**Background**

We make parts and kits for schools and hobby shops, on our own lines. Children who build toy cars from our parts can make them drive but not steer. We need a motorised steering front axle, sold as a bag of parts. Its two wheels steer and roll freely but are not driven. Teachers want pupils to see how the motor turns the wheels.

**Goals**

- Steer at least 18° each way, and go from lock to lock within 0.3 s at 3 V with the car standing.
- Hold its angle with the current off.
- Go together with small hand tools. No steering pivot may depend on how hard a child tightens it.
- Where it costs little, parts should also serve in our other kits, which use 2 mm rods and a 5 mm hole grid.
- Parts cost of €2 a kit, motor included and tooling excluded, at 20,000 kits a year.

**Constraints**

- Wheels 45 mm across, to match the car's rear wheels; track at least 75 mm.
- At most 105 mm wide with the wheels straight, 65 mm long at any steering angle, 88 mm high from the floor, and 85 g.
- Chassis: M2.5 screws in two rows 42 mm apart, three screws per row at 5 mm pitch. It must also screw to plates with our 5 mm grid.
- Supply: one reversible two-wire output, 3 to 6 V, 0.8 A. The car has no steering sensor, so the drive will sometimes run into its end of travel at full speed. Nothing may break.
- The car puts 2.5 N on the axle. A hand may press its nose with 45 N, and a finger may push the top of the axle sideways with 10 N.
- Indoor use. Edges and points to EN 71-1.

The designer's answer:

**What the wheels ask for**

The car's 2.5 N and the axle's own 0.7 N put 1.6 N on each wheel. The worst steering drag comes when the car stands still and the tyres scrub. I place the wheel's centre 8.45 mm outside its kingpin and 5 mm behind it, so, taken at the middle of the tread, the contact lies √(8.45² + 5²) = 9.8 mm from the kingpin. With a friction coefficient of 1, two wheels need 2 × 1.6 × 9.8 = 31 N mm. The hand is a far larger load: 22.5 N up on each wheel.

The simplest layout is a rigid beam that turns on one central pivot. At the smallest track, 75 mm, its wheels reach 40.1 mm out. At 18° the axle is then 2 × (40.1 sin 18° + 22.5 cos 18°) = 68 mm long, over the 65 mm limit. So each wheel gets its own kingpin, 70 mm apart, with a 30 mm arm pointing rearward and a tie bar between the arms. The wheels trail their kingpins and pull toward straight ahead; turned round, the same knuckles would put them ahead, and they would flop to a lock. Equal arms turn both wheels by the same angle, so the tyres scrub a little in a bend. I accept that on a toy, because it lets one knuckle serve both sides.

**From a fast motor to a slow bar**

A hobby servo needs a signal wire that the car doesn't have, and it hides its gears. I take a 130-size brushed motor: 4.3 N mm stalled, 4,800 rpm free and 0.46 A at 6 V.

A single-start worm on a 44-tooth wheel would hold its angle well. At 3 V, though, it swings the lever through its 83° in 0.25 s with no load. At 40% efficiency the tyre drag stretches that to about 0.44 s. Two open spur stages, 12 to 46 and 10 to 44 teeth, give 16.9 to 1. At 80% efficiency the lever gets 4.3 × 16.9 × 0.8 = 58 N mm at 6 V and 29 N mm at 3 V. A third stage on a deck of its own would add 12 mm and reach 89.8 mm, over the height limit.

The output shaft carries a lever with its pin at 15.5 mm. A rack on the tie bar would be more familiar, but the bar swings forward by 30 × (1 − cos 20°) = 1.8 mm at lock, more than the depth of a module 0.5 tooth. A pin in a fore-and-aft slot takes up that motion. Straight ahead the kingpins get 58 / 15.5 × 30 = 112 N mm at 6 V and 56 N mm at 3 V, against the 31 N mm needed. Toward the locks they get more. The drag takes 16 N mm at the lever, which slows a 3 V motor to about 45% of its free speed, so lock to lock takes about 0.22 s.

The teeth are acetal, which runs dry at these loads. With only 10 and 12 teeth, the pinions are shifted outward by 0.4 module, which all but removes undercut. The output gear's own 5 mm hub runs in the lower plate, and a 3.8 mm square under it drives the lever, so the lever's torque doesn't depend on a press fit on the 2 mm output shaft.

**Running into the end**

With no sensor, the lever will meet its stops at full speed. Stopping the tie bar or the knuckles would send the blow through the pin and pivots. Instead, a TPE buffer on the lever's tail meets two lugs under the lower plate, 41.5° each way, which gives 20° at the wheels. I estimate 14 mJ in the rotor and a peak of 160 N mm at the lever, or 160 / 7 = 23 N on the buffer. A lug 5 mm wide and 1.8 mm thick, loaded 2 mm from its root, sees 23 × 2 / 2.7 = 17 MPa before its backing is counted. The output teeth carry 160 / 11 = 14.5 N over a 3 mm face.

**Pivots that a child can tighten**

If a nut sets the play, one child's steering binds and another's rattles. So each M2 lock nut is tightened hard on a 3 mm brass sleeve. The plastic swings on the sleeve with 0.3 mm of end play. The wheels are pressed on 2 mm steel axles that turn directly in the knuckles. Ball bearings would eat into the €2 for little gain at 1.6 N a wheel. A collar with a set screw keeps each axle in place.

**Frame and materials**

Steel plates 1 mm thick for the base and the two gearbox decks would weigh about 47 g, against 15 g in ABS, and would break the 85 g limit. ABS also lets bosses, sockets and legs be moulded on, which pays at 20,000 a year. The base is 3 mm thick, with ears 15 mm wide. Under the hand's load an ear sees 22.5 × 12.45 / 21 = 13 MPa where it reaches its full narrowness. For the ear's peak I estimate 23 MPa.

The gearbox stands 16 mm above the base, which leaves room for lever and tie bar. It rests on a bought nylon post and two legs moulded on the lower plate. The motor's axis falls inside the triangle that they form. Three 10 mm nylon spacers hold the decks apart and leave all four sides open to view.

The motor is pushed into a moulded holder on six crush ribs. Its bearing nose sits in a 6.25 mm hole in the holder's floor, and the holder's spigot sits in the upper plate, so the first mesh is set by moulded holes.

Moulding asks for draft, rounded inside corners and even walls. The knuckle also needs side slides for its cross holes. The collar is turned brass, because it must hold an M2 thread.

**Building and mending it**

Knuckles go on the base first, then wheels, axles and collars. The lower deck takes its gears from above, and the lever and the middle gear's shaft from below. The upper deck is laid on with the motor and pinion already fitted and the mesh in view. The gearbox is then screwed to the base from below, and the tie bar and lever pin go on last. To change a motor, pull the top shaft cap, undo three screws, lift the deck and pull off the pinion; the motor then comes out of its holder. The motor is bought with two 150 mm wires already soldered to the tags at its top, clear of the linkage, because a hot iron can burn a child. The model shows the first 6 mm of each. Their free ends are stripped; the buyer has still to say whether the car's output takes them bare or needs a plug.

**Check against the brief**

- Size: met. 93.5 mm wide (limit 105), at most 57.6 mm long (65), 77.8 mm high (88); track 86.9 mm (at least 75), wheels 45 mm.
- Steering angle: met, 20° each way.
- Lock to lock at 3 V: about 0.22 s worked out, or 0.26 s if the wheels touch only at the tread's seam, 1.3 mm farther out; to be tested.
- Holding without current: rests on gear and motor friction; to be tested. There is no centring spring. If the wheels creep, the output gear needs a friction washer, and the lock-to-lock time must be worked out again.
- Supply: met at stall, 0.46 A, but not in every reversal. Reversed at full speed, the motor would briefly draw up to 2 × 0.46 = 0.92 A, over the 0.8 A. A series resistor would slow the steering at 3 V, so before release I need the buyer's answer: can the car always brake the motor before reversing it?
- Mass: about 74 g estimated; to be weighed.
- Hand load: to be tested. With the load at the tread's seam, the stub axle sees 22.5 × 4.75 / 0.785 = 136 MPa, which is safe for the steel: C45 yields at about 340 MPa. The ears should yield at about 50 N a wheel. A hand on one corner of the nose can put nearly all its 45 N on one wheel. With the car's 1.6 N that leaves an ear under a tenth to spare, on an estimate, so the ears must be made thicker or ribbed before release.
- Finger on the motor: about 10 MPa estimated in the frame; to be tested.
- Full-speed stops: to be tested.
- Small hand tools: to be tested. The motor comes with its wires on, so the builder needs no soldering iron. Two sizes of cross-head screwdriver, a 4 mm spanner and a hexagon key do the screws and nuts; the press fits are to be tested by hand.
- Pivots independent of tightening: met, as each sleeve is 0.3 mm longer than the plastic that swings on it. The wheel collars are still set by eye, to 0.3 mm of play.
- Gears in view: met.
- Chassis: met, with limits on the screws. The kingpin heads stand 1.1 mm below the ears, so a chassis plate must stay clear of them. The left row and the grid holes lie under the gearbox, so their screws go in from below. The rearmost screw of each row is the exception: in a hard stop the wheels swing about 4° past lock, and a knuckle then passes about 2 mm from that hole's centre and 1 mm above the base. Those two screws need heads under 1 mm high on top, put in before the gearbox.
- Reuse: met in part. Each knuckle takes 2 mm rods in three through holes, 10 mm apart, and the base has four grid holes. The gearbox plates are off the grid.
- Indoor use: met. All the steel but the motor's rotor is plated or blackened, and dry rooms don't harm the plastics.
- EN 71-1: to be tested. The output shaft is 22 mm long and ends flush with the deck. At the idler shaft's 30 mm it would stand 8 mm bare above the deck, and a child could fall on it.
- Cost: not costed, so the €2 stays open until the bought parts are quoted and the moulded and turned ones reckoned up. Plain bearings, one knuckle for both sides and moulded legs serve it.

Besides the ears, two weak spots remain. Nothing in the kit limits a held stall, which would overheat the motor within minutes, so the car must send short timed pulses and then brake. A child's car may not do so, and then the need that nothing may break is missed. Before release the kit needs a self-resetting thermal cut-out on the motor, which adds to the parts cost and which the model doesn't have. The holder covers all but the top 0.6 mm of the motor's steel can, and the windings heat first, so the cut-out's type, place and trip temperature have to be worked out and tested on stalled motors. And the play in kingpins and axle bores lets a wheel lean by about 2°. Tighter bores in the knuckle would cut that; how tight they can be and still turn freely has to be tried on the first mouldings.

design.py (build123d, millimetres) builds the pieces and their assembly, and ends with product, the parts list, where each made piece names the folder of its shop programs. Its other words: bodies: what moves as one, the first standing still; joins: how the copies of a body hold; joints: a tree, each at 0 in the pose drawn; stops: copies that meet at the end of a range; loops: pins that close a linkage; couples: gears, screws, belts and cables; cables: drawn only; order: each copy with the way it comes from, and how far; show: about six seconds of the product at work; stands: false if it is held, hung or bolted down; mounted: what a wall, door or bench holds; along: threaded on before the wire is fixed; part_of: the larger machine; carries: the load of its use; yearly: how many are made in a year; spec: the ratings, loads, sizes and flows of such a product; drives: what moves each axis. Part 1 of 2:

FILE: design.py
"""Steering front axle for home-built toy cars: motor, two spur stages, lever, tie bar, two knuckles."""

from math import acos, asin, atan2, cos, degrees, hypot, pi, radians, sin, tan

from build123d import *


# Sizes are in the car's frame: x to the car's left, y rearward, z up, zero on the base's top between the kingpins.
# The tie bar lies behind the axle, so the wheels trail their kingpins by AXLE_Y and pull toward straight ahead
STEER = -7
DRAFT = 0.5
SLOPE = tan(radians(1.2 * DRAFT))  # of bosses, legs and core pins
LEAD_IN = 0.3
ROOT_R = 0.5  # inside corners of mouldings

# Shafts, screws and their holes
SHAFT_D, SHAFT_L, SHAFT_CHAMFER = 2, 30, 0.2
RUN_BORE, IDLER_SEAT = 2.15, 2.05  # the idler shaft sits in its seats between two caps, and its gear runs on it
WHEEL_BORE, GEAR_BORE = 1.98, 1.94  # pressed on knurls, which are 0.2 larger than their shafts
CAP_BORE = 1.8  # stretched over the smooth shaft
M2, M2_PITCH, M2_HOLE = 2, 0.4, 2.2
M3, M3_PITCH, M3_HOLE = 3, 0.5, 3.2
M3_L, POST_SCREW_L, M3_HEAD, M3_HEAD_H = 6, 8, 5.2, 1.9
LOW_HEAD, LOW_HEAD_H = 6, 0.8  # low heads lie flush in the base, and let the lever's pin pass under the rear spacers
NUT_AF, NUT_H, LOCK_NUT_H, LOCK_HEX_H, NYLON_RING = 4, 1.6, 2.8, 1.8, 2.8
WASHER_D, WASHER_T = 4.5, 0.3
# Each pivot's nut is tightened hard on a sleeve; knuckle and tie bar swing on the sleeve with 0.3 of end play
SLEEVE_D, SLEEVE_BORE, KINGPIN_SLEEVE_L, PIVOT_SLEEVE_L = 3, 2.1, 8, 10
PIVOT_BORE, PIVOT_LAND = SLEEVE_D + 0.1, 3  # under this land the knuckle's bore has draft
KINGPIN_L, PIVOT_SCREW_L, HOLDER_SCREW_L, M2_HEAD, M2_HEAD_H = 18, 14, 10, 4, 1.6  # the tips stand 1.1 and 1.2 out of the lock nuts
PLAY = 0.1
FLOAT = 0.15  # end play of a gear or an axle on each side, set with the lever or the collar

# Base
BASE_W, BASE_FRONT, BASE_REAR, BASE_R = 52, -22, 19, 5
BASE_T, BASE_BEVEL = 3, 1  # rim and holes are bevelled from below, and show 2 mm
EAR_FRONT, EAR_REAR = -6.6, 8.4  # an ear yields at about 50 N on its wheel, where the car's weight gives 1.6 N
KINGPIN_X = 35
KINGPIN_BOSS_D, KINGPIN_SINK, SINK_PLAY = 6, 0.5, 0.4  # the boss stands inside the knuckle
CHASSIS_HOLE = 2.6  # clears the car's M2.5 screws
CHASSIS_HOLES = [(21, 3.6), (21, 8.6), (21, 13.6), (15.5, -18.2)]  # left half
GRID, GRID_AT = 5, (-12.5, -1.4)
GRID_STEPS = [(0, 0), (0, 3), (5, 0), (5, -2)]  # four holes for a chassis plate with a 5 mm grid
GRID_HOLES = [(GRID_AT[0] + i * GRID, GRID_AT[1] + j * GRID) for i, j in GRID_STEPS]
INNER_HOLE = (4.1, 0.5)
POST_HOLE = 3.4
SOCKET_WALL, SOCKET_H, SOCKET_PLAY, SOCKET_SLIP = 1.1, 1, 0.15, 0.5  # a round socket locates the gearbox, an oblong one clocks it

# Knuckle
ARM = 30  # kingpin to tie-bar pivot
BEAM, BEAM_WALL = 10, 1.5
BEAM_BOSS, BOSS_RECESS, WEB_T, WEB_Y = 5, 2.3, 1.1, 2.1  # webs tie each boss to three walls
AXLE_Y = 5
TOP_HOLES = [(10, 3), (15, 2), (20, 3)]  # y, diameter
CROSS_HOLES = [0, AXLE_Y, ARM / 2, ARM - AXLE_Y, ARM]
KNUCKLE_Z = 1.2
AXLE_Z = KNUCKLE_Z + BEAM / 2
THRUST_Z = KNUCKLE_Z + BEAM + PLAY  # the wheel lifts the knuckle against a washer here, under the nut
KINGPIN_BOSS_H = THRUST_Z - KINGPIN_SLEEVE_L - WASHER_T

# Tie bar
TIE_T, TIE_W, TIE_END, TIE_R, TIE_HOLE_X, TIE_HOLE = 2, 9.4, 5.4, 3.5, 20.3, 2.6
LUG_W, LUG_REAR, LUG_R = 11.5, 5.6, 0.8
LUG_FRONT, SLOT_FRONT = -9.4, -5.9  # the pin never reaches the slot's end, even with the buffer fully squeezed
SLOT_REAR, SLOT_W = 1.3, 2.65
TIE_Z = KNUCKLE_Z + BEAM + PLAY / 2
PIVOT_NUT_Z = TIE_Z + TIE_T + PLAY / 2

# Wheel, axle and collar
WHEEL_D, RIM_W, RIM_BORE, RIM_R, TREAD_SEAM, TREAD_STEP = 45, 5.2, 34.6, 0.6, 1.3, 0.15
SPOKES, SPOKE_T, SPOKE_TURN = 6, 2.6, 10
SPOKE_EDGE = [(2, 1.8), (9, 1.9), (17.8, 3.15)]  # radius, half width
HUB_D, HUB_L = 6, 6.6
AXLE_L = 32
AXLE_KNURLS = [(AXLE_L - HUB_L + 1, AXLE_L - 0.5)]  # inside the hub
COLLAR_D, COLLAR_L, COLLAR_BORE, COLLAR_CHAMFER, SET_SCREW_L = 6, 4, 2.05, 0.2, 2.5
COLLAR_NOSE_D, COLLAR_NOSE_L = 3.2, 2.2
WHEEL_X = BEAM / 2 + FLOAT + HUB_L / 2  # from the kingpin

# Gearbox
PLATE_T, PLATE_RIGHT, PLATE_LEFT, PLATE_FRONT, PLATE_REAR, PLATE_R = 2, -15.6, 25.4, -16.6, 25.2, 3
HEX_AF, SPACER_L, POST_L, STUD_L = 5.5, 10, 16, 6  # a spacer's corners stay 0.4 off the gears however it is turned
SPACER_Y = 21.5
REAR_SPACERS = [(-12.6, SPACER_Y), (14.4, SPACER_Y)]
FRONT_POST = (4.2, -13.9)
LEGS = [(13.1, 13.7), (21, -8)]  # moulded on the lower plate; with the post they stand in a triangle
LEG_BEARING = degrees(atan2(LEGS[1][1] - LEGS[0][1], LEGS[1][0] - LEGS[0][0]))
LEG_D, LEG_PILOT, LEG_PILOT_L, LEG_BORE, LEG_SCREW_L, LEG_SCREW_PITCH = 6, 2.4, 9, 3.4, 10, 1.1
LEG_RIB_T, LEG_RIB_H = 1.2, 4
EJECTOR_DEPTH = 0.1
EJECTORS = [(-6.7, 21.4, 4), (20.9, 21.4, 4), (-12.4, 4.7, 4), (-9.8, -13, 4), (20, -12.6, 2.5)]  # x, y, diameter
SPARE_PITCH = 5.2
LOWER_Z = POST_L
UPPER_Z = LOWER_Z + PLATE_T + SPACER_L
DECK_Z = UPPER_Z + PLATE_T

# Gears: 12 to 46, then 10 to 44, 16.9 to 1 in all
MODULE, PRESSURE, THINNING = 0.5, 20, 0.04
ADDENDUM, DEDENDUM = 1.1, 1.4  # long teeth stay in mesh when the shafts use up their play
MOTOR_TEETH, IDLER_TEETH, PINION_TEETH, OUTPUT_TEETH = 12, 46, 10, 44
PINION_SHIFT, PINION_ADDENDUM = 0.4, 0.85
CENTRES_1, CENTRES_2 = 14.7, 13.7
GEAR_T, OUTPUT_T, IDLER_HUB, OUTPUT_HUB, PINION_L = 1.5, 3, 5, 6.6, 5
OUTPUT_WEB, OUTPUT_RIM = 1.7, 17.2  # the output wheel is cored out from below
# The output wheel's hub runs in the lower plate, and its square drives the lever; the shaft only holds the two together
JOURNAL_D, JOURNAL_L, JOURNAL_HOLE, SQUARE, SQUARE_R, SQUARE_L, SQUARE_PLAY = 5, 2.2, 5.15, 3.8, 0.6, 3.5, 0.05
TOOTH_LEAD = 0.5  # both pinions are tapered at the end that slides into mesh
GEAR_Z = LOWER_Z + PLATE_T + FLOAT  # both hubs stand here
OUTPUT_L, IDLER_STEP, IDLER_L = 4.7, 5.2, 9.4
IDLER_FOOT_D, IDLER_FOOT_L = 3.9, 1  # the plain end under its pinion
MOTOR_AT = (12.4, 0.3)
IDLER_AT = (MOTOR_AT[0] - CENTRES_1, MOTOR_AT[1])
OUTPUT_X = 0.8
OUTPUT_BEARING = degrees(acos((OUTPUT_X - IDLER_AT[0]) / CENTRES_2))
OUTPUT_AT = (OUTPUT_X, IDLER_AT[1] + CENTRES_2 * sin(radians(OUTPUT_BEARING)))
IDLER_HOLES = [(IDLER_AT[0] - k * SPARE_PITCH, IDLER_AT[1]) for k in range(3)]  # two are spare, for other gears
SHAFT_Z = (LOWER_Z + DECK_Z - SHAFT_L) / 2
OUTPUT_SHAFT_L = DECK_Z - SHAFT_Z  # ends flush with the deck, where it needs no cap
RATIO = IDLER_TEETH / MOTOR_TEETH * OUTPUT_TEETH / PINION_TEETH

# Shaft cap
CAP_FLANGE, CAP_FLANGE_H, CAP_D, CAP_SHOULDER, CAP_TIP, CAP_L, CAP_DEPTH = 5, 2.2, 4, 6.4, 2.9, 9.3, 8.1

# Lever under the tie bar
LEVER_R, LEVER_W, LEVER_HUB, LEVER_TIP, LEVER_T, LEVER_PILOT = 15.5, 5, 7.6, 4.4, 2, 1.35
LEVER_BOSS_UNDER, LEVER_BOSS_OVER = 3, 2.6  # from the arm's underside
LEVER_Z = SHAFT_Z
LEVER_L = LOWER_Z - FLOAT - LEVER_Z
SQUARE_Z = GEAR_Z - JOURNAL_L - SQUARE_L - LEVER_Z  # the square bottoms here, which sets the end play
# The pin is a shoulder screw, seated on the lever's boss: only its plain shoulder runs in the slot
PIN_D, PIN_SHOULDER, PIN_THREAD, PIN_THREAD_L, PIN_PITCH, PIN_HEAD, PIN_HEAD_H = 2.5, 3, 1.7, 5, 0.6, 3.8, 1.1
OUTPUT_KNURLS = [(0.5, LEVER_L + PLATE_T)]  # in the lever and the wheel's hub

# Steering stops: a soft buffer on the lever's tail meets two lugs under the lower plate, square to its way
STOP_ANGLE = 41.5  # the tail's swing each way, which gives 20 degrees at the wheels
TAIL_BEARING, TAIL_R, TAIL_L, TAIL_W, TAIL_H = 176, 7, 9.2, 3, 4.5  # the bearing from the arm makes the locks equal
BLADE_L, BLADE_T, BLADE_GRIP = 3.2, 2, 0.1
BUFFER_L, BUFFER_W, BUFFER_H = 12, 5.6, 3  # TPE of 70 Shore A
STOP_W, STOP_T, STOP_H, GUSSET_L, GUSSET_T = 5, 1.8, 3.7, 2.6, 1.2

# Motor holder
HOLDER_W, HOLDER_D, HOLDER_H = 24, 19, 22.4
FOOT_W, FOOT_SPAN, FOOT_T, FOOT_R, BOLT_Y = 10, 29, 2, 1.5, 12.3
FLOOR_T, SEAT_Z, SPIGOT_D, SPIGOT_HOLE, SPIGOT_H = 1.6, 2.5, 9.5, 9.6, 1.5
FLOOR_HOLE = 6.25  # pilots the bearing nose of a 130 motor, which sets the first mesh
POCKET_PLAY = 0.1  # round the motor, at the floor
RIB_R, RIB_H, RIB_LEAD, RIB_TAPER, RIB_X, RIB_CRUSH = 0.8, 12, 2, 8, 4.5, 0.1  # six sharp ribs that the motor crushes

# Motor, standard 130 size: 20.1 x 15.1 x 25.1, shaft 2
CAN_D, CAN_FLATS, CAN_L, CAN_WALL, NOSE_D, NOSE_L = 20.1, 15.1, 20.5, 0.5, 6.15, 1.6
BELL_L, BELL_R, BOSS_D, BOSS_FLAT, BOSS_L = 4.6, 1.5, 9.6, 3.8, 2.7
NOTCH_X, NOTCH_W, BLOCK_W, BLOCK_Y = 7.1, 3.3, 7, 9.1
BLOCK_D, BLOCK_H, BOSS_R = 3, 4.2, 0.4
SLIT_W, SLIT_D, SLIT_Y, SLIT_DEPTH = 5.4, 1.1, 2.6, 2
RECESS_W, RECESS_D, RECESS_DEPTH, PLUS_MARK, PLUS_MARK_D = 7, 2.8, 0.3, (4.7, 4.9), 1.4
DISH_D, DISH_DEPTH = 4, 0.3  # round the shaft's end
TAB_W, TAB_X = 1.6, 9.15
TAG_X, TAG_Y, TAG_Z, TAG_H, TAG_T = 7.7, 8.2, 22.2, 1.8, 0.2
TAG_HOLE_X, TAG_HOLE, WIRE_D, WIRE_SHOWN = 6.5, 1, 1.2, 6  # each wire is 150 long
ROTOR_FRONT, ROTOR_L = 9.4, 38.4
ARMATURE_D, ARMATURE_Z, ARMATURE_L, POLE_W, SHOE_T, AIR_GAP = 13, 5, 8.5, 1.8, 1, 0.4
COIL_X, COIL_L, COIL_T, MAGNET_X, MAGNET_OVER = 2, 2.8, 1.6, 4, 2
COMMUTATOR_D, COMMUTATOR_Z, BELL_SPIGOT, BELL_WALL = 3.2, 18.5, 1.1, 1
MOTOR_Z = DECK_Z + SEAT_Z
MOTOR_STALL, MOTOR_RPM, EFFICIENCY = 0.0043, 4800, 0.8  # N m and free speed at 6 V
STALL = round(MOTOR_STALL * RATIO * EFFICIENCY, 3)  # at the lever
BLOW = 0.16  # N m at the lever when it meets a stop at full speed
PINION_Z = MOTOR_Z - ROTOR_FRONT - TOOTH_LEAD

ON_FLOOR = (Align.CENTER, Align.CENTER, Align.MIN)


def both_sides(points):
    return [(side * x, y) for x, y in points for side in (-1, 1)]


def lead_in(d, z, way, size=LEAD_IN):
    """Chamfers the mouth of a hole along z at the current locations; way is 1 at a top face, -1 at a bottom face."""
    with Locations(Pos(0, 0, z - way * size) * Rot(0 if way > 0 else 180, 0, 0)):
        Cone(d / 2, d / 2 + size, size, align=ON_FLOOR, mode=Mode.SUBTRACT)


def gear_face(teeth, shift=0, addendum=ADDENDUM):
    """Involute spur teeth, the first on +x."""
    pitch = MODULE * teeth / 2
    base, root, tip = pitch * cos(radians(PRESSURE)), pitch - MODULE * (DEDENDUM - shift), pitch + MODULE * (addendum + shift)
    involute = lambda a: tan(a) - a
    thick = MODULE * (pi / 2 + 2 * shift * tan(radians(PRESSURE))) - THINNING
    half = lambda r: thick / (2 * pitch) + involute(radians(PRESSURE)) - involute(acos(min(base / r, 1)))
    polar = lambda r, a: Vector(r * cos(a), r * sin(a))
    start, step, edges = max(base, root + 0.3 * MODULE), 2 * pi / teeth, []
    flank = [start, (start + tip) / 2, tip]
    for a in (k * step for k in range(teeth)):
        edges += [
            Edge.make_three_point_arc(*(polar(r, a - half(r)) for r in flank)),
            Edge.make_line(polar(tip, a - half(tip)), polar(tip, a + half(tip))),
            Edge.make_three_point_arc(*(polar(r, a + half(r)) for r in flank[::-1])),
            Edge.make_three_point_arc(polar(start, a + half(start)), polar(root, a + step / 2), polar(start, a + step - half(start))),
        ]
    return Face(Wire(edges))


def pinion_teeth(teeth, length):
    """A pinion's teeth from z = 0 up; their lower ends taper to the root."""
    root, outside = MODULE * (teeth / 2 - 1), MODULE * (teeth / 2 + 1.5)
    with BuildPart() as pinion:
        extrude(gear_face(teeth, PINION_SHIFT, PINION_ADDENDUM), amount=length)
        with BuildSketch(Plane.XZ):
            Polygon((root + PLAY, 0), (outside, 0), (outside, TOOTH_LEAD), align=None)
        revolve(axis=Axis.Z, mode=Mode.SUBTRACT)
    return pinion.part


def can_face(inset=0):
    with BuildSketch() as outline:
        Circle(CAN_D / 2 - inset)
        Rectangle(CAN_D, CAN_FLATS - 2 * inset, mode=Mode.INTERSECT)
    return outline.sketch


def make_base():
    with BuildPart() as base:
        with BuildSketch(Plane.XY.offset(-BASE_T)) as outline:
            with Locations((0, (BASE_REAR + BASE_FRONT) / 2)):
                Rectangle(BASE_W, BASE_REAR - BASE_FRONT)
            with Locations((0, (EAR_REAR + EAR_FRONT) / 2)):
                Rectangle(2 * (KINGPIN_X + BASE_R), EAR_REAR - EAR_FRONT)
            fillet(outline.vertices(), BASE_R)
        extrude(amount=BASE_T)
        draft(base.faces().filter_by(Plane.XY, reverse=True), Plane.XY, -2 * DRAFT)
        chamfer(base.edges().group_by(Axis.Z)[0], BASE_BEVEL)
        with Locations(*both_sides([(KINGPIN_X, 0)])):
            Cone(KINGPIN_BOSS_D / 2, KINGPIN_BOSS_D / 2 - PLAY, KINGPIN_BOSS_H, align=ON_FLOOR)
        fillet(base.faces().filter_by(Plane.XY).sort_by(Axis.Z)[1].inner_wires().edges(), LEAD_IN)
        with BuildSketch():
            for grow, mode in ((2 * SOCKET_WALL, Mode.ADD), (0, Mode.SUBTRACT)):
                d = LEG_D + SOCKET_PLAY + grow
                with Locations(LEGS[0]):
                    Circle(d / 2, mode=mode)
                with Locations(LEGS[1]):
                    SlotCenterToCenter(SOCKET_SLIP, d, rotation=LEG_BEARING, mode=mode)
        extrude(amount=SOCKET_H)
        chamfer([e for e in base.edges().filter_by_position(Axis.Z, SOCKET_H, SOCKET_H) if min(e.distance_to((*leg, SOCKET_H)) for leg in LEGS) < LEG_D / 2 + SOCKET_SLIP], LEAD_IN)
        spare_post = (-FRONT_POST[0], FRONT_POST[1])
        for places, d in ((both_sides(CHASSIS_HOLES) + GRID_HOLES, CHASSIS_HOLE), (both_sides([INNER_HOLE]), M2_HOLE), ([spare_post], POST_HOLE)):
            with Locations(*places):
                Hole(d / 2)
                lead_in(d, -BASE_T, -1, 0.8 * BASE_BEVEL)
        for places, d, head, sink in ((both_sides([(KINGPIN_X, 0)]), M2_HOLE, M2_HEAD, KINGPIN_SINK), ([FRONT_POST, *LEGS], POST_HOLE, LOW_HEAD, LOW_HEAD_H)):
            with Locations(*[Pos(x, y, -BASE_T) * Rot(180, 0, 0) for x, y in places]):
                CounterBoreHole(d / 2, (head + SINK_PLAY) / 2, sink)
    return base.part


def knuckle_room():
    """The hollow of the knuckle, open downward."""
    with BuildPart() as room:
        with BuildSketch():
            with Locations((0, ARM / 2)):
                Rectangle(BEAM - 2 * BEAM_WALL, ARM + BEAM - 2 * BEAM_WALL)
        extrude(amount=BEAM - BEAM_WALL, taper=DRAFT)
        fillet([e for e in room.edges() if e.center().Z > 0.1], ROOT_R)
    return room.part


def make_knuckle():
    """A beam that is the same end for end and on both sides of the car."""
    boss = BEAM - BOSS_RECESS
    with BuildPart() as knuckle:
        with BuildSketch():
            with Locations((0, ARM / 2)):
                Rectangle(BEAM, ARM + BEAM)
        extrude(amount=BEAM, taper=DRAFT)
        add(knuckle_room(), mode=Mode.SUBTRACT)
        with Locations(*[(0, y, BEAM / 2) for y in CROSS_HOLES]):
            Cylinder(RUN_BORE / 2, BEAM, rotation=(0, 90, 0), mode=Mode.SUBTRACT)
        with BuildSketch(Plane.XY.offset(BOSS_RECESS)):
            with Locations((0, 0), Pos(0, ARM) * Rot(0, 0, 180)):
                with Locations((0, WEB_Y)):
                    Rectangle(BEAM - BEAM_WALL, WEB_T)
                Rectangle(WEB_T, (BEAM - BEAM_WALL) / 2, align=(Align.CENTER, Align.MAX))
        extrude(amount=BEAM - BOSS_RECESS - BEAM_WALL / 2, taper=-DRAFT)
        with Locations((0, 0), (0, ARM)):
            with Locations((0, 0, BOSS_RECESS)):
                Cone(BEAM_BOSS / 2, BEAM_BOSS / 2 + boss * SLOPE, boss, align=ON_FLOOR)
                Cone(PIVOT_BORE / 2 + (boss - PIVOT_LAND) * SLOPE, PIVOT_BORE / 2, boss - PIVOT_LAND, align=ON_FLOOR, mode=Mode.SUBTRACT)
            Hole(PIVOT_BORE / 2)
            lead_in(PIVOT_BORE, BOSS_RECESS, -1)
        for y, d in TOP_HOLES:
            with Locations((0, y)):
                Hole(d / 2)
    return knuckle.part


def make_tie_bar():
    with BuildPart() as bar:
        with BuildSketch() as outline:
            RectangleRounded(2 * (KINGPIN_X + TIE_END), TIE_W, TIE_R)
            with Locations((0, (LUG_REAR + LUG_FRONT) / 2)):
                RectangleRounded(LUG_W, LUG_REAR - LUG_FRONT, LUG_R)
        extrude(amount=TIE_T)
        draft(bar.faces().filter_by(Plane.XY, reverse=True), Plane.XY.offset(TIE_T), -2 * DRAFT)
        with BuildSketch():
            with Locations((0, (SLOT_REAR + SLOT_FRONT) / 2)):
                SlotCenterToCenter(SLOT_REAR - SLOT_FRONT, SLOT_W, rotation=90)
        extrude(amount=TIE_T, mode=Mode.SUBTRACT)
        with Locations(*both_sides([(KINGPIN_X, 0)])):
            Hole(PIVOT_BORE / 2)
        with Locations(*both_sides([(TIE_HOLE_X, 0)])):
            Hole(TIE_HOLE / 2)
    return bar.part


def make_wheel():
    """The axis is z, the outer side +z. Tread and rim are drafted both ways from the seam."""
    seam, slope = RIM_W / 2 - TREAD_SEAM, tan(radians(3 * DRAFT))
    outer, inner = TREAD_SEAM * slope, (RIM_W - TREAD_SEAM) * slope
    with BuildPart() as wheel:
        with BuildSketch(Plane.XZ) as rim:
            Polygon(
                (RIM_BORE / 2 + inner, -RIM_W / 2), (WHEEL_D / 2 - inner, -RIM_W / 2), (WHEEL_D / 2, seam), (WHEEL_D / 2 - TREAD_STEP, seam),
                (WHEEL_D / 2 - TREAD_STEP - outer, RIM_W / 2), (RIM_BORE / 2 + TREAD_STEP + outer, RIM_W / 2),
                (RIM_BORE / 2 + TREAD_STEP, seam), (RIM_BORE / 2, seam), align=None,
            )
            fillet([v for v in rim.vertices() if abs(v.Y) > RIM_W / 2 - 0.1], RIM_R)
        revolve(axis=Axis.Z)
        with BuildSketch(Plane.XY.offset(seam - SPOKE_T)) as star:
            with BuildSketch(mode=Mode.PRIVATE) as spoke:
                with BuildLine():
                    left = ThreePointArc(*SPOKE_EDGE)
                    right = ThreePointArc(*[(r, -w) for r, w in SPOKE_EDGE])
                    Line(left @ 0, right @ 0)
                    Line(left @ 1, right @ 1)
                make_face()
            with PolarLocations(0, SPOKES):
                add(spoke.sketch)
            fillet([v for v in star.vertices() if HUB_D / 2 < hypot(v.X, v.Y) < HUB_D], RIM_R)
        extrude(amount=SPOKE_T)
        with BuildSketch(Plane.XZ) as hub:
            Polygon(
                (0, -HUB_L / 2), (HUB_D / 2 - inner, -HUB_L / 2), (HUB_D / 2, seam - SPOKE_T), (HUB_D / 2, seam),
                (HUB_D / 2 - outer, HUB_L / 2), (0, HUB_L / 2), align=None,
            )
            fillet([v for v in hub.vertices() if v.X > 0 and abs(v.Y) > HUB_L / 2 - 0.1], LEAD_IN)
        revolve(axis=Axis.Z)
        Hole(WHEEL_BORE / 2)
        lead_in(WHEEL_BORE, -HUB_L / 2, -1)
    return wheel.part


def make_collar():
    with BuildPart() as collar:
        Cylinder(COLLAR_D / 2, COLLAR_L, align=ON_FLOOR)
        chamfer(collar.edges().filter_by(GeomType.CIRCLE), COLLAR_CHAMFER)
        Cylinder(COLLAR_NOSE_D / 2, COLLAR_L + COLLAR_NOSE_L, align=ON_FLOOR)
        Hole(COLLAR_BORE / 2)
        with Locations((0, 0, COLLAR_L / 2)):
            Cylinder(M2 / 2, COLLAR_D, rotation=(0, 90, 0), align=ON_FLOOR, mode=Mode.SUBTRACT)  # M2 for the set screw
    return collar.part


def plate_blank(bearing):
    """Outline, shaft holes, spacer holes and ejector marks, which both gearbox plates have; bearing is the output's hole."""
    with BuildPart() as plate:
        with BuildSketch():
            with Locations(((PLATE_LEFT + PLATE_RIGHT) / 2, (PLATE_REAR + PLATE_FRONT) / 2)):
                RectangleRounded(PLATE_LEFT - PLATE_RIGHT, PLATE_REAR - PLATE_FRONT, PLATE_R)
        extrude(amount=PLATE_T, taper=2 * DRAFT)
        fillet(plate.edges().group_by(Axis.Z)[-1], LEAD_IN)
        for places, d in (([OUTPUT_AT], bearing), (IDLER_HOLES, IDLER_SEAT)):
            with Locations(*places):
                Hole(d / 2)
                lead_in(d, 0, -1)
        with Locations(*REAR_SPACERS, FRONT_POST):
            Hole(M3_HOLE / 2)
        for x, y, d in EJECTORS:
            with Locations((x, y, PLATE_T)):
                Cylinder(d / 2, 2 * EJECTOR_DEPTH, mode=Mode.SUBTRACT)
    return plate.part


def make_gearbox_plate():
    """The upper plate, which carries the motor holder."""
    with BuildPart() as plate:
        add(plate_blank(RUN_BORE))
        with Locations(MOTOR_AT):
            Hole(SPIGOT_HOLE / 2)
            with Locations((0, -BOLT_Y), (0, BOLT_Y)):
                Hole(M2_HOLE / 2)
    return plate.part


def make_lower_plate():
    """Two hollow legs, screwed from under the base, and the two stop lugs hang from its underside."""
    hollow = POST_L + PLATE_T - LEG_PILOT_L
    stops = [Pos(*OUTPUT_AT) * Rot(0, 0, side * STOP_ANGLE) * Pos(side * BUFFER_L / 2, -TAIL_R) * Rot(0, 0, 90 - side * 90) for side in (-1, 1)]  # on the face, x into the lug
    with BuildPart() as plate:
        add(plate_blank(JOURNAL_HOLE))
        with Locations(*[(x, y, -POST_L) for x, y in LEGS]):
            Cone(LEG_D / 2, LEG_D / 2 + POST_L * SLOPE, POST_L, align=ON_FLOOR)
        fillet([e for e in plate.edges().filter_by(GeomType.CIRCLE) if any((e.arc_center - Vector(leg)).length < PLAY for leg in LEGS)], ROOT_R)
        with BuildSketch(Plane.XY.offset(-LEG_RIB_H)):
            with Locations(Pos(*LEGS[0]) * Rot(0, 0, LEG_BEARING)):
                Rectangle((Vector(LEGS[1]) - Vector(LEGS[0])).length, LEG_RIB_T, align=(Align.MIN, Align.CENTER))
        extrude(amount=LEG_RIB_H, taper=-DRAFT)
        with BuildSketch(Plane.XY.offset(-STOP_H)):
            with Locations(*[stop * Pos(STOP_T / 2, 0) for stop in stops]):
                RectangleRounded(STOP_T, STOP_W, ROOT_R)
        extrude(amount=STOP_H, taper=-DRAFT)
        for z, reach, thick in ((-STOP_H, STOP_T / 2, GUSSET_T - PLAY), (0, STOP_T + GUSSET_L, GUSSET_T)):  # a gusset backs one lug, a leg the other
            with BuildSketch(Plane.XY.offset(z)):
                with Locations(stops[0] * Pos(PLAY, 0)):
                    Rectangle(reach, thick, align=(Align.MIN, Align.CENTER))
        loft()
        with Locations(*LEGS):
            with Locations((0, 0, PLATE_T - hollow)):
                Cone(LEG_BORE / 2 - hollow * SLOPE, LEG_BORE / 2, hollow, align=ON_FLOOR, mode=Mode.SUBTRACT)
            with Locations((0, 0, -POST_L)):
                Cone((LEG_PILOT + LEG_PILOT_L * SLOPE) / 2, (LEG_PILOT - LEG_PILOT_L * SLOPE) / 2, LEG_PILOT_L, align=ON_FLOOR, mode=Mode.SUBTRACT)
            lead_in(LEG_PILOT, -POST_L, -1)
    return plate.part


def make_motor_holder():
    """Ribs on the four walls of the pocket centre a 130-size motor and grip it."""
    walls = [(0, CAN_D, [0]), (90, CAN_FLATS, [-RIB_X, RIB_X])]  # turn, the motor's size across, the ribs' places along the wall
    ribs = [Rot(0, 0, turn + half) * Pos(RIB_CRUSH - RIB_R - size / 2, y) for turn, size, places in walls for y in places for half in (0, 180)]
    with BuildPart() as holder:
        with BuildSketch():
            RectangleRounded(HOLDER_W, HOLDER_D, 0.4)
        extrude(amount=HOLDER_H, taper=DRAFT)
        with BuildSketch():
            RectangleRounded(FOOT_W, FOOT_SPAN, FOOT_R)
        extrude(amount=FOOT_T, taper=2 * DRAFT)
        with BuildSketch(Plane.XY.offset(FLOOR_T)):
            Rectangle(CAN_D + 2 * POCKET_PLAY, CAN_FLATS + 2 * POCKET_PLAY)
        extrude(amount=HOLDER_H - FLOOR_T, taper=-DRAFT, mode=Mode.SUBTRACT)
        pocket = [e for e in holder.edges() if abs(e.center().X) < HOLDER_W / 2 - 1 and abs(e.center().Y) < HOLDER_D / 2 - 1]
        fillet([e for e in pocket if e.center().Z < HOLDER_H - 1], ROOT_R)
        for amount, taper in ((-RIB_H, 0), (RIB_LEAD, RIB_TAPER)):
            with BuildSketch(Plane.XY.offset(RIB_H)):
                with Locations(*ribs):
                    RegularPolygon(RIB_R, 3)
            extrude(amount=amount, taper=taper)
        with Locations((0, 0, -SPIGOT_H)):
            Cylinder(SPIGOT_D / 2, SPIGOT_H + SEAT_Z, align=ON_FLOOR)  # pilot in the plate below, seat for the motor above
        chamfer(holder.edges().group_by(Axis.Z)[0], LEAD_IN)
        Hole(FLOOR_HOLE / 2)
        lead_in(FLOOR_HOLE, SEAT_Z, 1)
        with Locations((0, -BOLT_Y), (0, BOLT_Y)):
            Hole(M2_HOLE / 2)
    return holder.part


def make_motor_pinion():
    with BuildPart() as pinion:
        add(pinion_teeth(MOTOR_TEETH, PINION_L))
        Hole(GEAR_BORE / 2)
        lead_in(GEAR_BORE, PINION_L, 1)
    return pinion.part


def make_compound_gear():
    with BuildPart() as gear:
        Cylinder(IDLER_FOOT_D / 2, IDLER_FOOT_L, align=ON_FLOOR)
        add(Pos(0, 0, IDLER_FOOT_L) * pinion_teeth(PINION_TEETH, IDLER_STEP - IDLER_FOOT_L))
        extrude(Pos(0, 0, IDLER_STEP) * gear_face(IDLER_TEETH), amount=GEAR_T)
        with Locations((0, 0, IDLER_STEP + GEAR_T)):
            Cylinder(IDLER_HUB / 2, IDLER_L - IDLER_STEP - GEAR_T, align=ON_FLOOR)
        Hole(RUN_BORE / 2)
        lead_in(RUN_BORE, IDLER_L, 1)
        lead_in(RUN_BORE, 0, -1)
    return gear.part


def make_output_gear():
    with BuildPart() as gear:
        extrude(Pos(0, 0, OUTPUT_L - OUTPUT_T) * gear_face(OUTPUT_TEETH), amount=OUTPUT_T)
        Cylinder(OUTPUT_RIM / 2, OUTPUT_L - OUTPUT_WEB, align=ON_FLOOR, mode=Mode.SUBTRACT)
        Cylinder(OUTPUT_HUB / 2, OUTPUT_L, align=ON_FLOOR)
        fillet([e for e in gear.edges().filter_by(GeomType.CIRCLE) if abs(e.center().Z - OUTPUT_L + OUTPUT_WEB) < PLAY], ROOT_R)
        with Locations((0, 0, -JOURNAL_L)):
            Cylinder(JOURNAL_D / 2, JOURNAL_L, align=ON_FLOOR)
        with BuildSketch(Plane.XY.offset(-JOURNAL_L)):
            RectangleRounded(SQUARE, SQUARE, SQUARE_R)
        extrude(amount=-SQUARE_L)
        chamfer(gear.edges().group_by(Axis.Z)[0], LEAD_IN)
        Hole(GEAR_BORE / 2)
        lead_in(GEAR_BORE, -JOURNAL_L - SQUARE_L, -1, 2 * PLAY)
    return gear.part


def rod_section(length, edge=LEAD_IN):
    """Half of a chamfered 2 mm rod as (radius, z)."""
    r = SHAFT_D / 2
    return [(0, 0), (r - edge, 0), (r, edge), (r, length - edge), (r - edge, length), (0, length)]


def steel_rod(section):
    with BuildPart() as rod:
        with BuildSketch(Plane.XZ):
            Polygon(*section, align=None)
        revolve(axis=Axis.Z)
    return rod.part


def make_output_shaft():
    """Straight-knurled at OUTPUT_KNURLS."""
    return steel_rod(rod_section(OUTPUT_SHAFT_L))


def make_stub_axle():
    """Straight-knurled at AXLE_KNURLS."""
    return steel_rod(rod_section(AXLE_L))


def make_lever():
    """The arm lies along +x; its hub reaches up to the lower plate and takes the shaft's upward thrust. The tail's blade carries the buffer."""
    with BuildPart() as lever:
        with BuildSketch():
            with Locations((LEVER_R / 2, 0)):
                SlotCenterToCenter(LEVER_R, LEVER_W)
        extrude(amount=LEVER_T)
        Cone(LEVER_HUB / 2, LEVER_HUB / 2 - LEVER_L * SLOPE, LEVER_L, align=ON_FLOOR)
        with BuildSketch():
            with Locations(Rot(0, 0, TAIL_BEARING) * Pos(TAIL_L / 2, 0)):
                RectangleRounded(TAIL_L, TAIL_W, ROOT_R)
        extrude(amount=TAIL_H, taper=DRAFT)
        with BuildSketch(Plane.XY.offset(TAIL_H)):
            with Locations(Rot(0, 0, TAIL_BEARING) * Pos(TAIL_R, 0)):
                RectangleRounded(BLADE_L, BLADE_T, ROOT_R)
        extrude(amount=BUFFER_H)
        chamfer(lever.faces().filter_by(Plane.XY).sort_by(Axis.Z)[-2].edges(), LEAD_IN)
        with BuildSketch(Plane.XY.offset(SQUARE_Z)):
            RectangleRounded(SQUARE + SQUARE_PLAY, SQUARE + SQUARE_PLAY, ROOT_R)
        extrude(amount=LEVER_L, mode=Mode.SUBTRACT)
        Hole(GEAR_BORE / 2)
        lead_in(GEAR_BORE, SQUARE_Z, 1, 2 * PLAY)
        with Locations((LEVER_R, 0)):
            with Locations((0, 0, -LEVER_BOSS_UNDER)):
                Cylinder(LEVER_TIP / 2, LEVER_BOSS_UNDER + LEVER_BOSS_OVER, align=ON_FLOOR)
            Hole(LEVER_PILOT / 2)
            lead_in(LEVER_PILOT, LEVER_BOSS_OVER, 1, (PIN_THREAD - LEVER_PILOT) / 2)
    return lever.part


def make_stop_buffer():
    """Stretched over the tail's blade; its ends, along y, meet the stop lugs."""
    with BuildPart() as buffer:
        with BuildSketch():
            SlotOverall(BUFFER_L, BUFFER_W, rotation=90)
            RectangleRounded(BLADE_L - BLADE_GRIP, BLADE_T - BLADE_GRIP, ROOT_R, mode=Mode.SUBTRACT)
        extrude(amount=BUFFER_H)
    return buffer.part


def make_shaft_cap():
    with BuildPart() as cap:
        with BuildSketch(Plane.XZ) as section:
            Polygon(
                (CAP_BORE / 2 + LEAD_IN, 0), (CAP_FLANGE / 2, 0), (CAP_FLANGE / 2 - 0.05, CAP_FLANGE_H), (CAP_D / 2, CAP_FLANGE_H),
                (CAP_D / 2 - 0.1, CAP_SHOULDER), (CAP_TIP / 2, CAP_L), (0, CAP_L), (0, CAP_DEPTH), (CAP_BORE / 2, CAP_DEPTH),
                (CAP_BORE / 2, LEAD_IN), align=None,
            )
            fillet([v for v in section.vertices() if v.X > CAP_D / 2 + 0.1 and v.Y > 1], LEAD_IN)
        revolve(axis=Axis.Z)
    return cap.part


# Bought parts


def make_motor_can():
    with BuildPart() as can:
        extrude(can_face(), amount=CAN_L)
        fillet(can.edges().group_by(Axis.Z)[0], CAN_WALL)
        extrude(Pos(0, 0, CAN_WALL) * can_face(CAN_WALL), amount=CAN_L, mode=Mode.SUBTRACT)
        with Locations((0, 0, -NOSE_L)):
            Cylinder(NOSE_D / 2, NOSE_L, align=ON_FLOOR)  # holds the sintered bush
        Hole(SHAFT_D / 2 + 0.02)
        with Locations(*[(side * TAB_X, 0, CAN_L - PLAY) for side in (-1, 1)]):
            Box(TAB_W, TAB_W, CAN_WALL, align=ON_FLOOR)  # tabs bent over the end bell
    return can.part


def make_motor_magnet():
    with BuildPart() as magnet:
        with BuildSketch(Plane.XY.offset(ARMATURE_Z - MAGNET_OVER)):
            add(can_face(CAN_WALL))
            Circle(ARMATURE_D / 2 + AIR_GAP, mode=Mode.SUBTRACT)
            with Locations((MAGNET_X, 0)):
                Rectangle(CAN_D, CAN_D, align=(Align.MIN, Align.CENTER), mode=Mode.INTERSECT)
        extrude(amount=ARMATURE_L + 2 * MAGNET_OVER)
    return magnet.part


def make_motor_brush():
    """A bronze leaf that lies on the commutator and ends in the solder tag."""
    inner = COMMUTATOR_D / 2
    with BuildPart() as brush:
        with BuildSketch():
            Polygon(
                (inner, -1), (inner + TAG_T, -1), (inner + TAG_T, TAG_Y), (TAG_X, TAG_Y), (TAG_X, TAG_Y + TAG_T), (inner, TAG_Y + TAG_T), align=None,
            )
        extrude(amount=TAG_H / 2, both=True)
        with Locations((TAG_HOLE_X, TAG_Y, 0)):
            Cylinder(TAG_HOLE / 2, 1, rotation=(90, 0, 0), mode=Mode.SUBTRACT)
    return brush.part


BRUSH_PLACES = [Pos(0, 0, TAG_Z) * Rot(0, turn, 0) for turn in (0, 180)]


def make_motor_wire():
    """The start of a wire, from the tag's outer face up; its soldered end fills the tag's hole."""
    with BuildPart() as wire:
        Cylinder(WIRE_D / 2, WIRE_SHOWN, align=ON_FLOOR)
        with Locations((0, 0, -TAG_T)):
            Cylinder(TAG_HOLE / 2, TAG_T, align=ON_FLOOR)
    return wire.part


def make_motor_end_bell():
    top = CAN_L + BELL_L
    with BuildPart() as bell:
        with Locations((0, 0, CAN_L)):
            Cylinder(CAN_D / 2, BELL_L, align=ON_FLOOR)
        fillet(bell.edges().group_by(Axis.Z)[-1], BELL_R)
        Box(2 * CAN_D, CAN_FLATS, 2 * top, align=ON_FLOOR, mode=Mode.INTERSECT)
        with BuildSketch(Plane.XY.offset(CAN_L)):
            with Locations((0, BLOCK_Y - BLOCK_D / 2)):
                RectangleRounded(BLOCK_W, BLOCK_D, ROOT_R)  # terminal block
        extrude(amount=BLOCK_H)
        with BuildSketch(Plane.XY.offset(top)):
            Circle(BOSS_D / 2)
            with Locations((0, -BOSS_FLAT)):
                Rectangle(BOSS_D, BOSS_D, align=(Align.CENTER, Align.MAX), mode=Mode.SUBTRACT)
        extrude(amount=BOSS_L)
        fillet(bell.edges().group_by(Axis.Z)[-1], BOSS_R)
        with BuildSketch(Plane.XY.offset(CAN_L)):
            with Locations(*both_sides([(NOTCH_X + NOTCH_W, 0)])):
                SlotOverall(2 * NOTCH_W, NOTCH_W)  # notches for the can's tabs
        extrude(amount=BELL_L, mode=Mode.SUBTRACT)
        with Locations((0, SLIT_Y, top + BOSS_L)):
            Box(SLIT_W, SLIT_D, 2 * SLIT_DEPTH, mode=Mode.SUBTRACT)
        with BuildSketch(Plane.XY.offset(top)):
            with Locations((0, -BOSS_FLAT - PLAY - RECESS_D / 2)):
                RectangleRounded(RECESS_W, RECESS_D, 2 * ROOT_R)
            with Locations(PLUS_MARK):
                Circle(PLUS_MARK_D / 2)
        extrude(amount=-RECESS_DEPTH, mode=Mode.SUBTRACT)
        extrude(Pos(0, 0, CAN_L - BELL_SPIGOT) * can_face(CAN_WALL), amount=BELL_SPIGOT - PLAY)  # spigot in the can
        with Locations((0, 0, CAN_L - BELL_SPIGOT)):
            Cylinder(CAN_FLATS / 2 - CAN_WALL - PLAY, BELL_SPIGOT, align=ON_FLOOR)
            Cylinder(NOTCH_X - BELL_WALL, BELL_SPIGOT + BELL_L - BELL_WALL, align=ON_FLOOR, mode=Mode.SUBTRACT)
        with Locations((0, 0, top + BOSS_L - DISH_DEPTH)):
            Cone(SHAFT_D / 2 + DISH_DEPTH, DISH_D / 2, DISH_DEPTH, align=ON_FLOOR, mode=Mode.SUBTRACT)
        Hole(SHAFT_D / 2 + 0.02)
        with Locations(*BRUSH_PLACES):
            add(make_motor_brush(), mode=Mode.SUBTRACT)
    return bell.part


def make_motor_rotor():
    """Shaft, three-pole stack and commutator."""
    with BuildPart() as rotor:
        with Locations((0, 0, -ROTOR_FRONT)):
            Cylinder(SHAFT_D / 2, ROTOR_L, align=ON_FLOOR)
        fillet(rotor.edges().filter_by(GeomType.CIRCLE), LEAD_IN)
        with BuildSketch(Plane.XY.offset(ARMATURE_Z)):
            Circle(ARMATURE_D / 2)
            Circle(ARMATURE_D / 2 - SHOE_T, mode=Mode.SUBTRACT)
            with PolarLocations(ARMATURE_D / 2, 3, start_angle=60):
                Rectangle(4 * SHOE_T, POLE_W, mode=Mode.SUBTRACT)
            with PolarLocations((ARMATURE_D - SHOE_T) / 4, 3):
                Rectangle((ARMATURE_D - SHOE_T) / 2, POLE_W)
        extrude(amount=ARMATURE_L)
        with Locations((0, 0, COMMUTATOR_Z)):
            Cylinder(COMMUTATOR_D / 2, CAN_L + BELL_L - BELL_WALL - FLOAT - COMMUTATOR_Z, align=ON_FLOOR)
        with Locations((0, 0, CAN_WALL + FLOAT)):
            Cylinder(COMMUTATOR_D / 2, ARMATURE_Z, align=ON_FLOOR)  # thrust sleeve
    return rotor.part


def make_motor_coil():
    with BuildPart() as coil:
        with BuildSketch(Plane.YZ.offset(COIL_X)):
            with Locations((0, ARMATURE_Z + ARMATURE_L / 2)):
                RectangleRounded(POLE_W + 2 * COIL_T, ARMATURE_L + 2 * COIL_T, COIL_T)
                Rectangle(POLE_W, ARMATURE_L, mode=Mode.SUBTRACT)
        extrude(amount=COIL_L)
    return coil.part


def make_standoff(length, stud=0):
    """Nylon hexagon standoff, tapped M3."""
    with BuildPart() as standoff:
        with BuildSketch():
            RegularPolygon(HEX_AF / 2, 6, major_radius=False)
        extrude(amount=length)
        Cylinder(M3 / 2, length - stud, align=ON_FLOOR, mode=Mode.SUBTRACT)
        if stud:
            with Locations((0, 0, length)):
                Cylinder(M3 / 2, stud, align=ON_FLOOR)
    return standoff.part


def make_pan_screw(d, length, head, high):
    """Cross-recessed pan head; the origin is under the head."""
    with BuildPart() as screw:
        Cylinder(head / 2, high, align=ON_FLOOR)
        fillet(screw.edges().group_by(Axis.Z)[-1], 0.6 * high)
        with Locations((0, 0, -length)):
            Cylinder(d / 2, length, align=ON_FLOOR)
        chamfer(screw.edges().group_by(Axis.Z)[0], 0.12 * d)
        for plane in (Plane.XZ, Plane.YZ):
            with BuildSketch(plane):
                Polygon((-0.2 * d, 0.3 * high), (0.2 * d, 0.3 * high), (0.55 * d, high), (-0.55 * d, high), align=None)
            extrude(amount=0.13 * d, both=True, mode=Mode.SUBTRACT)
        with Locations((0, 0, 0.3 * high)):
            Cone(0.1 * d, 0.36 * d, 0.7 * high, align=ON_FLOOR, mode=Mode.SUBTRACT)
    return screw.part


def make_lever_pin():
    """Shoulder screw; the origin is under the head."""
    with BuildPart() as pin:
        add(make_pan_screw(PIN_THREAD, PIN_SHOULDER + PIN_THREAD_L, PIN_HEAD, PIN_HEAD_H))
        with Locations((0, 0, -PIN_SHOULDER)):
            Cylinder(PIN_D / 2, PIN_SHOULDER, align=ON_FLOOR)
    return pin.part


def make_nut(lock=False):
    """M2 nut; a lock nut has a round crown, rolled over its nylon ring."""
    high = LOCK_HEX_H if lock else NUT_H
    with BuildPart() as nut:
        with BuildSketch():
            RegularPolygon(NUT_AF / 2, 6, major_radius=False)
        extrude(amount=high)
        with BuildSketch(Plane.XZ):
            Polygon((0, 0), (NUT_AF / 2, 0), (NUT_AF / 2 + 0.4, 0.3), (NUT_AF / 2 + 0.4, high - 0.3), (NUT_AF / 2, high), (0, high), align=None)
        revolve(axis=Axis.Z, mode=Mode.INTERSECT)
        if lock:
            Cylinder(NUT_AF / 2 - PLAY / 2, LOCK_NUT_H, align=ON_FLOOR)
            fillet(nut.edges().group_by(Axis.Z)[-1], ROOT_R)
            with Locations((0, 0, LOCK_NUT_H)):
                Cylinder(NYLON_RING / 2, 2 * LEAD_IN, mode=Mode.SUBTRACT)
        Hole(M2 / 2)
    return nut.part


def make_sleeve(length):
    with BuildPart() as sleeve:
        Cylinder(SLEEVE_D / 2, length, align=ON_FLOOR)
        Hole(SLEEVE_BORE / 2)
    return sleeve.part


def make_washer():
    with BuildPart() as washer:
        Cylinder(WASHER_D / 2, WASHER_T, align=ON_FLOOR)
        Hole(M2_HOLE / 2)
    return washer.part


def make_idler_shaft():
    return steel_rod(rod_section(SHAFT_L, SHAFT_CHAMFER))


def make_set_screw():
    with BuildPart() as screw:
        with Locations((0, 0, -SET_SCREW_L)):
            Cylinder(M2 / 2, SET_SCREW_L, align=ON_FLOOR)
        chamfer(screw.edges().group_by(Axis.Z)[0], 0.24)
        with BuildSketch():
            RegularPolygon(0.45, 6, major_radius=False)
        extrude(amount=-1, mode=Mode.SUBTRACT)
    return screw.part


# The linkage


def lever_angle(steer):
    """Bearing of the lever from +x when the knuckles stand at steer."""
    return degrees(acos((-ARM * sin(radians(steer)) - OUTPUT_AT[0]) / LEVER_R))


def steer_angle(lever):
    """The knuckles' angle at that bearing of the lever; left is positive."""
    return -degrees(asin((OUTPUT_AT[0] + LEVER_R * cos(radians(lever))) / ARM))


def meshed(turn, teeth, mate_teeth, bearing):
    """The turn of a mate that lies at that bearing from a gear standing at turn."""
    return bearing + 180 + 180 / mate_teeth - (turn - bearing) * teeth / mate_teeth


LEVER_TURN = lever_angle(STEER)
IDLER_TURN = meshed(LEVER_TURN, OUTPUT_TEETH, PINION_TEETH, OUTPUT_BEARING + 180)
MOTOR_TURN = meshed(IDLER_TURN, IDLER_TEETH, MOTOR_TEETH, 0)
LOCKS = [270 - TAIL_BEARING + side * STOP_ANGLE for side in (-1, 1)]  # the lever's bearings at the right and the left lock
LEVER_RANGE = [round(lock - LEVER_TURN, 1) for lock in LOCKS]
KNUCKLE_RANGE = [round(steer_angle(lock)) - STEER for lock in LOCKS]

FLIP = Rot(180, 0, 0)
CAR = Pos(0, 0, WHEEL_D / 2 - AXLE_Z) * Rot(0, 0, 90)
KINGPINS = [CAR * Pos(side * KINGPIN_X, 0, 0) for side in (-1, 1)]
KNUCKLES = [kingpin * Rot(0, 0, STEER) for kingpin in KINGPINS]
AXLES = [knuckle * Pos(0, AXLE_Y, AXLE_Z) * Rot(0, side * 90, 0) * Rot(0, 0, 90) for knuckle, side in zip(KNUCKLES, (-1, 1))]  # z outward, x rearward
TIE = CAR * Pos(-ARM * sin(radians(STEER)), ARM * cos(radians(STEER)), TIE_Z)
LEVER = CAR * Pos(*OUTPUT_AT, LEVER_Z) * Rot(0, 0, LEVER_TURN)
MOTOR = CAR * Pos(*MOTOR_AT, MOTOR_Z)
SPACERS = [*REAR_SPACERS, FRONT_POST]


def at(place, x=0, y=0, z=0):
    return list((place * Pos(x, y, z)).position)


def way(place, x=0, y=0, z=0):
    return list((place * Pos(x, y, z)).position - place.position)

if __name__ == "__main__":
    knuckle, wheel, collar, cap = make_knuckle(), make_wheel(), make_collar(), make_shaft_cap()
    magnet, brush, wire, coil = make_motor_magnet(), make_motor_brush(), make_motor_wire(), make_motor_coil()
    nut, lock_nut, washer, axle, set_screw = make_nut(), make_nut(lock=True), make_washer(), make_stub_axle(), make_set_screw()
    spacer, low_screw = make_standoff(SPACER_L), make_pan_screw(M3, M3_L, LOW_HEAD, LOW_HEAD_H)
    plate_screw = make_pan_screw(M3, M3_L, M3_HEAD, M3_HEAD_H)
    post_screw, leg_screw = (make_pan_screw(M3, length, LOW_HEAD, LOW_HEAD_H) for length in (POST_SCREW_L, LEG_SCREW_L))
    kingpin, pivot_screw, holder_screw = (make_pan_screw(M2, length, M2_HEAD, M2_HEAD_H) for length in (KINGPIN_L, PIVOT_SCREW_L, HOLDER_SCREW_L))
    kingpin_sleeve, pivot_sleeve = make_sleeve(KINGPIN_SLEEVE_L), make_sleeve(PIVOT_SLEEVE_L)
    collar_z = -BEAM / 2 - FLOAT - COLLAR_NOSE_L - COLLAR_L
    assembly = Compound(children=[
        CAR * make_base(),  # Base-1
        *[k * Pos(0, 0, KINGPIN_SINK - BASE_T) * FLIP * kingpin for k in KINGPINS],  # Kingpin screw
        *[k * Pos(0, 0, z) * washer for z in (KINGPIN_BOSS_H, THRUST_Z) for k in KINGPINS],  # Thrust washer
        *[k * Pos(0, 0, THRUST_Z - KINGPIN_SLEEVE_L) * kingpin_sleeve for k in KINGPINS],  # Kingpin sleeve
        *[k * Pos(0, 0, KNUCKLE_Z) * knuckle for k in KNUCKLES],  # Knuckle
        *[k * Pos(0, 0, THRUST_Z + WASHER_T) * Rot(0, 0, 30) * lock_nut for k in KINGPINS],  # Lock nut
        TIE * make_tie_bar(),  # Tie bar-1
        *[k * Pos(0, ARM, PIVOT_NUT_Z - PIVOT_SLEEVE_L) * FLIP * pivot_screw for k in KNUCKLES],  # Pivot screw
        *[k * Pos(0, ARM, PIVOT_NUT_Z - PIVOT_SLEEVE_L) * pivot_sleeve for k in KNUCKLES],  # Pivot sleeve
        *[k * Pos(0, ARM, PIVOT_NUT_Z) * lock_nut for k in KNUCKLES],  # Lock nut
        *[a * Pos(0, 0, WHEEL_X) * Rot(0, 0, SPOKE_TURN) * wheel for a in AXLES],  # Wheel
        *[a * Pos(0, 0, WHEEL_X + HUB_L / 2 - AXLE_L) * axle for a in AXLES],  # Stub axle
        *[a * Pos(0, 0, collar_z) * collar for a in AXLES],  # Collar
        *[a * Pos(SHAFT_D / 2 + SET_SCREW_L, 0, collar_z + COLLAR_L / 2) * Rot(0, 90, 0) * set_screw for a in AXLES],  # Set screw
        CAR * Pos(*FRONT_POST, 0) * Rot(0, 0, 30) * make_standoff(POST_L, STUD_L),  # Stud post-1
        CAR * Pos(0, 0, LOWER_Z) * make_lower_plate(),  # Lower plate-1
        CAR * Pos(0, 0, UPPER_Z) * make_gearbox_plate(),  # Gearbox plate-1
        *[CAR * Pos(*p, LOWER_Z + PLATE_T) * Rot(0, 0, turn) * spacer for p, turn in zip(SPACERS, (0, 0, 23))],  # Spacer
        *[CAR * Pos(*p, DECK_Z) * plate_screw for p in SPACERS],  # Plate screw
        *[CAR * Pos(*p, LOWER_Z) * FLIP * low_screw for p in REAR_SPACERS],  # Low screw
        CAR * Pos(*FRONT_POST, LOW_HEAD_H - BASE_T) * FLIP * post_screw,  # Post screw-1
        *[CAR * Pos(*p, LOW_HEAD_H - BASE_T) * FLIP * leg_screw for p in LEGS],  # Leg screw
        CAR * Pos(*OUTPUT_AT, SHAFT_Z) * make_output_shaft(),  # Output shaft-1
        LEVER * Pos(0, 0, GEAR_Z - LEVER_Z) * make_output_gear(),  # Output gear-1
        LEVER * make_lever(),  # Lever-1
        LEVER * Pos(LEVER_R, 0, LEVER_BOSS_OVER + PIN_SHOULDER) * make_lever_pin(),  # Lever pin-1
        LEVER * Rot(0, 0, TAIL_BEARING) * Pos(TAIL_R, 0, TAIL_H) * make_stop_buffer(),  # Stop buffer-1
        CAR * Pos(*IDLER_AT, SHAFT_Z) * make_idler_shaft(),  # Idler shaft-1
        CAR * Pos(*IDLER_AT, GEAR_Z) * Rot(0, 0, IDLER_TURN) * make_compound_gear(),  # Compound gear-1
        CAR * Pos(*IDLER_AT, DECK_Z) * cap,  # Shaft cap-1
        CAR * Pos(*IDLER_AT, LOWER_Z) * FLIP * cap,  # Shaft cap-2
        CAR * Pos(*MOTOR_AT, DECK_Z) * make_motor_holder(),  # Motor holder-1
        *[MOTOR * Pos(0, y, UPPER_Z - MOTOR_Z) * FLIP * holder_screw for y in (-BOLT_Y, BOLT_Y)],  # Holder screw
        *[MOTOR * Pos(0, y, FOOT_T - SEAT_Z) * Rot(0, 0, 30) * nut for y in (-BOLT_Y, BOLT_Y)],  # Holder nut
        MOTOR * make_motor_can(),  # Motor can-1
        MOTOR * make_motor_end_bell(),  # Motor end bell-1
        *[MOTOR * Rot(0, 0, turn) * magnet for turn in (0, 180)],  # Motor magnet
        *[MOTOR * place * brush for place in BRUSH_PLACES],  # Motor brush
        *[MOTOR * place * Pos(TAG_HOLE_X, TAG_Y + TAG_T, 0) * Rot(-90, 0, 0) * wire for place in BRUSH_PLACES],  # Motor wire
        MOTOR * make_motor_rotor(),  # Motor rotor-1
        *[MOTOR * Rot(0, 0, turn) * coil for turn in (0, 120, 240)],  # Motor coil
        MOTOR * Pos(0, 0, PINION_Z - MOTOR_Z) * Rot(0, 0, MOTOR_TURN) * make_motor_pinion(),  # Motor pinion-1
    ])


def copies(name, *numbers):
    return [f"{name}-{n}" for n in numbers]


def tapped(z0, z1, male=False):
    return {"male": male, "d": M3, "pitch": M3_PITCH, "from": [0, 0, z0], "to": [0, 0, z1]}


def hinge(name, on, moves, place, **more):
    return {"name": name, "type": "hinge", "on": on, "moves": moves, "at": at(place), "axis": way(place, z=1), **more}


def put(names, direction=None, travel=0):
    return {"put": names, "from": direction, "travel": travel} if direction else {"put": names}


UP, DOWN, BEHIND = way(CAR, z=1), way(CAR, z=-1), way(CAR, y=1)
BLACK, GREEN, WHITE, STEEL = "#1b1b1d plastic", "#62d23c plastic", "#f2f2ec plastic", "blackened steel"
MOTOR_130 = "brushed DC motor, 130 size, knurled shaft, two 150 mm wires soldered on, 3 to 6 V, 4800 rpm and 0.46 A stall at 6 V"
MOTOR_PARTS = ["Motor can-1", "Motor end bell-1", *copies("Motor magnet", 1, 2), *copies("Motor brush", 1, 2), *copies("Motor wire", 1, 2), "Motor rotor-1", *copies("Motor coil", 1, 2, 3)]
FRONT_LOAD = 2.5  # N, the front of a toy car; the floor bears this and the axle's own 0.7 N
HAND_LOAD, FINGER_LOAD = 45, 10  # N: a hand on the car's nose, a finger sideways on the motor
NYLON = {"material": "PA6", "finish": "#e9e7e0 plastic"}
BRASS = {"material": "brass C260", "finish": "brass"}

product = {
    "name": "DIY car front steering axle kit",
    "yearly": 20000,
    "part_of": "toy car",
    "stands": False,
    "mounted": ["Base-1"],
    "pieces": {
        "Base": {"folder": "base", "material": "ABS", "finish": BLACK},
        "Knuckle": {"folder": "knuckle", "material": "ABS", "finish": BLACK},
        "Tie bar": {"folder": "tie_bar", "material": "ABS", "finish": BLACK},
        "Wheel": {"folder": "wheel", "material": "ABS", "finish": BLACK},
        "Collar": {"folder": "collar", "material": "brass C360", "finish": "nickel",
                   "threads": [{"male": False, "d": M2, "pitch": M2_PITCH, "from": [COLLAR_D / 2, 0, COLLAR_L / 2], "to": [COLLAR_BORE / 2, 0, COLLAR_L / 2]}]},
        "Gearbox plate": {"folder": "gearbox_plate", "material": "ABS", "finish": GREEN},
        "Lower plate": {"folder": "lower_plate", "material": "ABS", "finish": GREEN},
        "Motor holder": {"folder": "motor_holder", "material": "ABS", "finish": GREEN},
        "Motor pinion": {"folder": "motor_pinion", "material": "acetal (POM)", "finish": WHITE},
        "Compound gear": {"folder": "compound_gear", "material": "acetal (POM)", "finish": WHITE},
        "Output gear": {"folder": "output_gear", "material": "acetal (POM)", "finish": WHITE},
        "Output shaft": {"folder": "output_shaft", "material": "steel C45", "finish": "nickel"},
        "Stub axle": {"folder": "stub_axle", "material": "steel C45", "finish": "nickel"},
        "Lever": {"folder": "lever", "material": "acetal (POM)", "finish": BLACK},
        "Shaft cap": {"folder": "shaft_cap", "material": "TPE", "finish": BLACK},
        "Stop buffer": {"folder": "stop_buffer", "material": "TPE", "finish": BLACK},
        "Motor can": {"bought": MOTOR_130, "material": "steel DC01", "finish": "zinc steel", "grams": 6.5},
        "Motor end bell": {"bought": MOTOR_130, "material": "PA6", "finish": "#b5291d plastic", "grams": 1.2},
        "Motor magnet": {"bought": MOTOR_130, "material": "ferrite", "finish": "dark grey plastic", "grams": 2.4},
        "Motor brush": {"bought": MOTOR_130, "material": "phosphor bronze", "finish": "brass", "grams": 0.05},
        "Motor wire": {"bought": MOTOR_130, "material": "copper", "finish": BLACK, "grams": 0.06},  # the piece shown, as solid copper; the whole wire weighs about 0.4
        "Motor rotor": {"bought": MOTOR_130, "material": "electrical steel M400-50A", "finish": "steel", "grams": 5.2},
        "Motor coil": {"bought": MOTOR_130, "material": "copper", "finish": "copper", "grams": 0.8},
        "Idler shaft": {"bought": f"ISO2338 2x{SHAFT_L}", "finish": "nickel"},
        # A spacer takes 4 mm of thread from each end, all that its 10 mm have room for; the post takes nearly 6 mm from its screw.
        "Spacer": {"bought": f"nylon hexagon standoff M3 x 10, {HEX_AF} across flats, female-female", **NYLON, "grams": 0.22, "threads": [tapped(0, SPACER_L)]},
        "Stud post": {"bought": f"nylon hexagon standoff M3 x 16 + 6, {HEX_AF} across flats, male-female", **NYLON, "grams": 0.45,
                      "threads": [tapped(0, POST_L - STUD_L), tapped(POST_L, POST_L + STUD_L, male=True)]},
        "Plate screw": {"bought": "cross-recessed pan screw M3x6, small head 5.2 x 1.9", "material": "bolt steel 23MnB4", "finish": STEEL, "grams": 0.55,
                        "threads": [tapped(0, -M3_L, male=True)]},
        "Low screw": {"bought": "cross-recessed wafer-head screw M3x6, head 6 x 0.8", "material": "bolt steel 23MnB4", "finish": STEEL, "grams": 0.45,
                      "threads": [tapped(0, -M3_L, male=True)]},
        "Post screw": {"bought": "cross-recessed wafer-head screw M3x8, head 6 x 0.8", "material": "bolt steel 23MnB4", "finish": STEEL, "grams": 0.55,
                       "threads": [tapped(0, -POST_SCREW_L, male=True)]},
        "Leg screw": {"bought": "cross-recessed thread-forming wafer-head screw for plastics, 3 x 10, head 6 x 0.8", "material": "bolt steel 23MnB4", "finish": STEEL,
                      "grams": 0.55, "threads": [{"male": True, "d": M3, "pitch": -LEG_SCREW_PITCH, "from": [0, 0, 0], "to": [0, 0, -LEG_SCREW_L]}]},
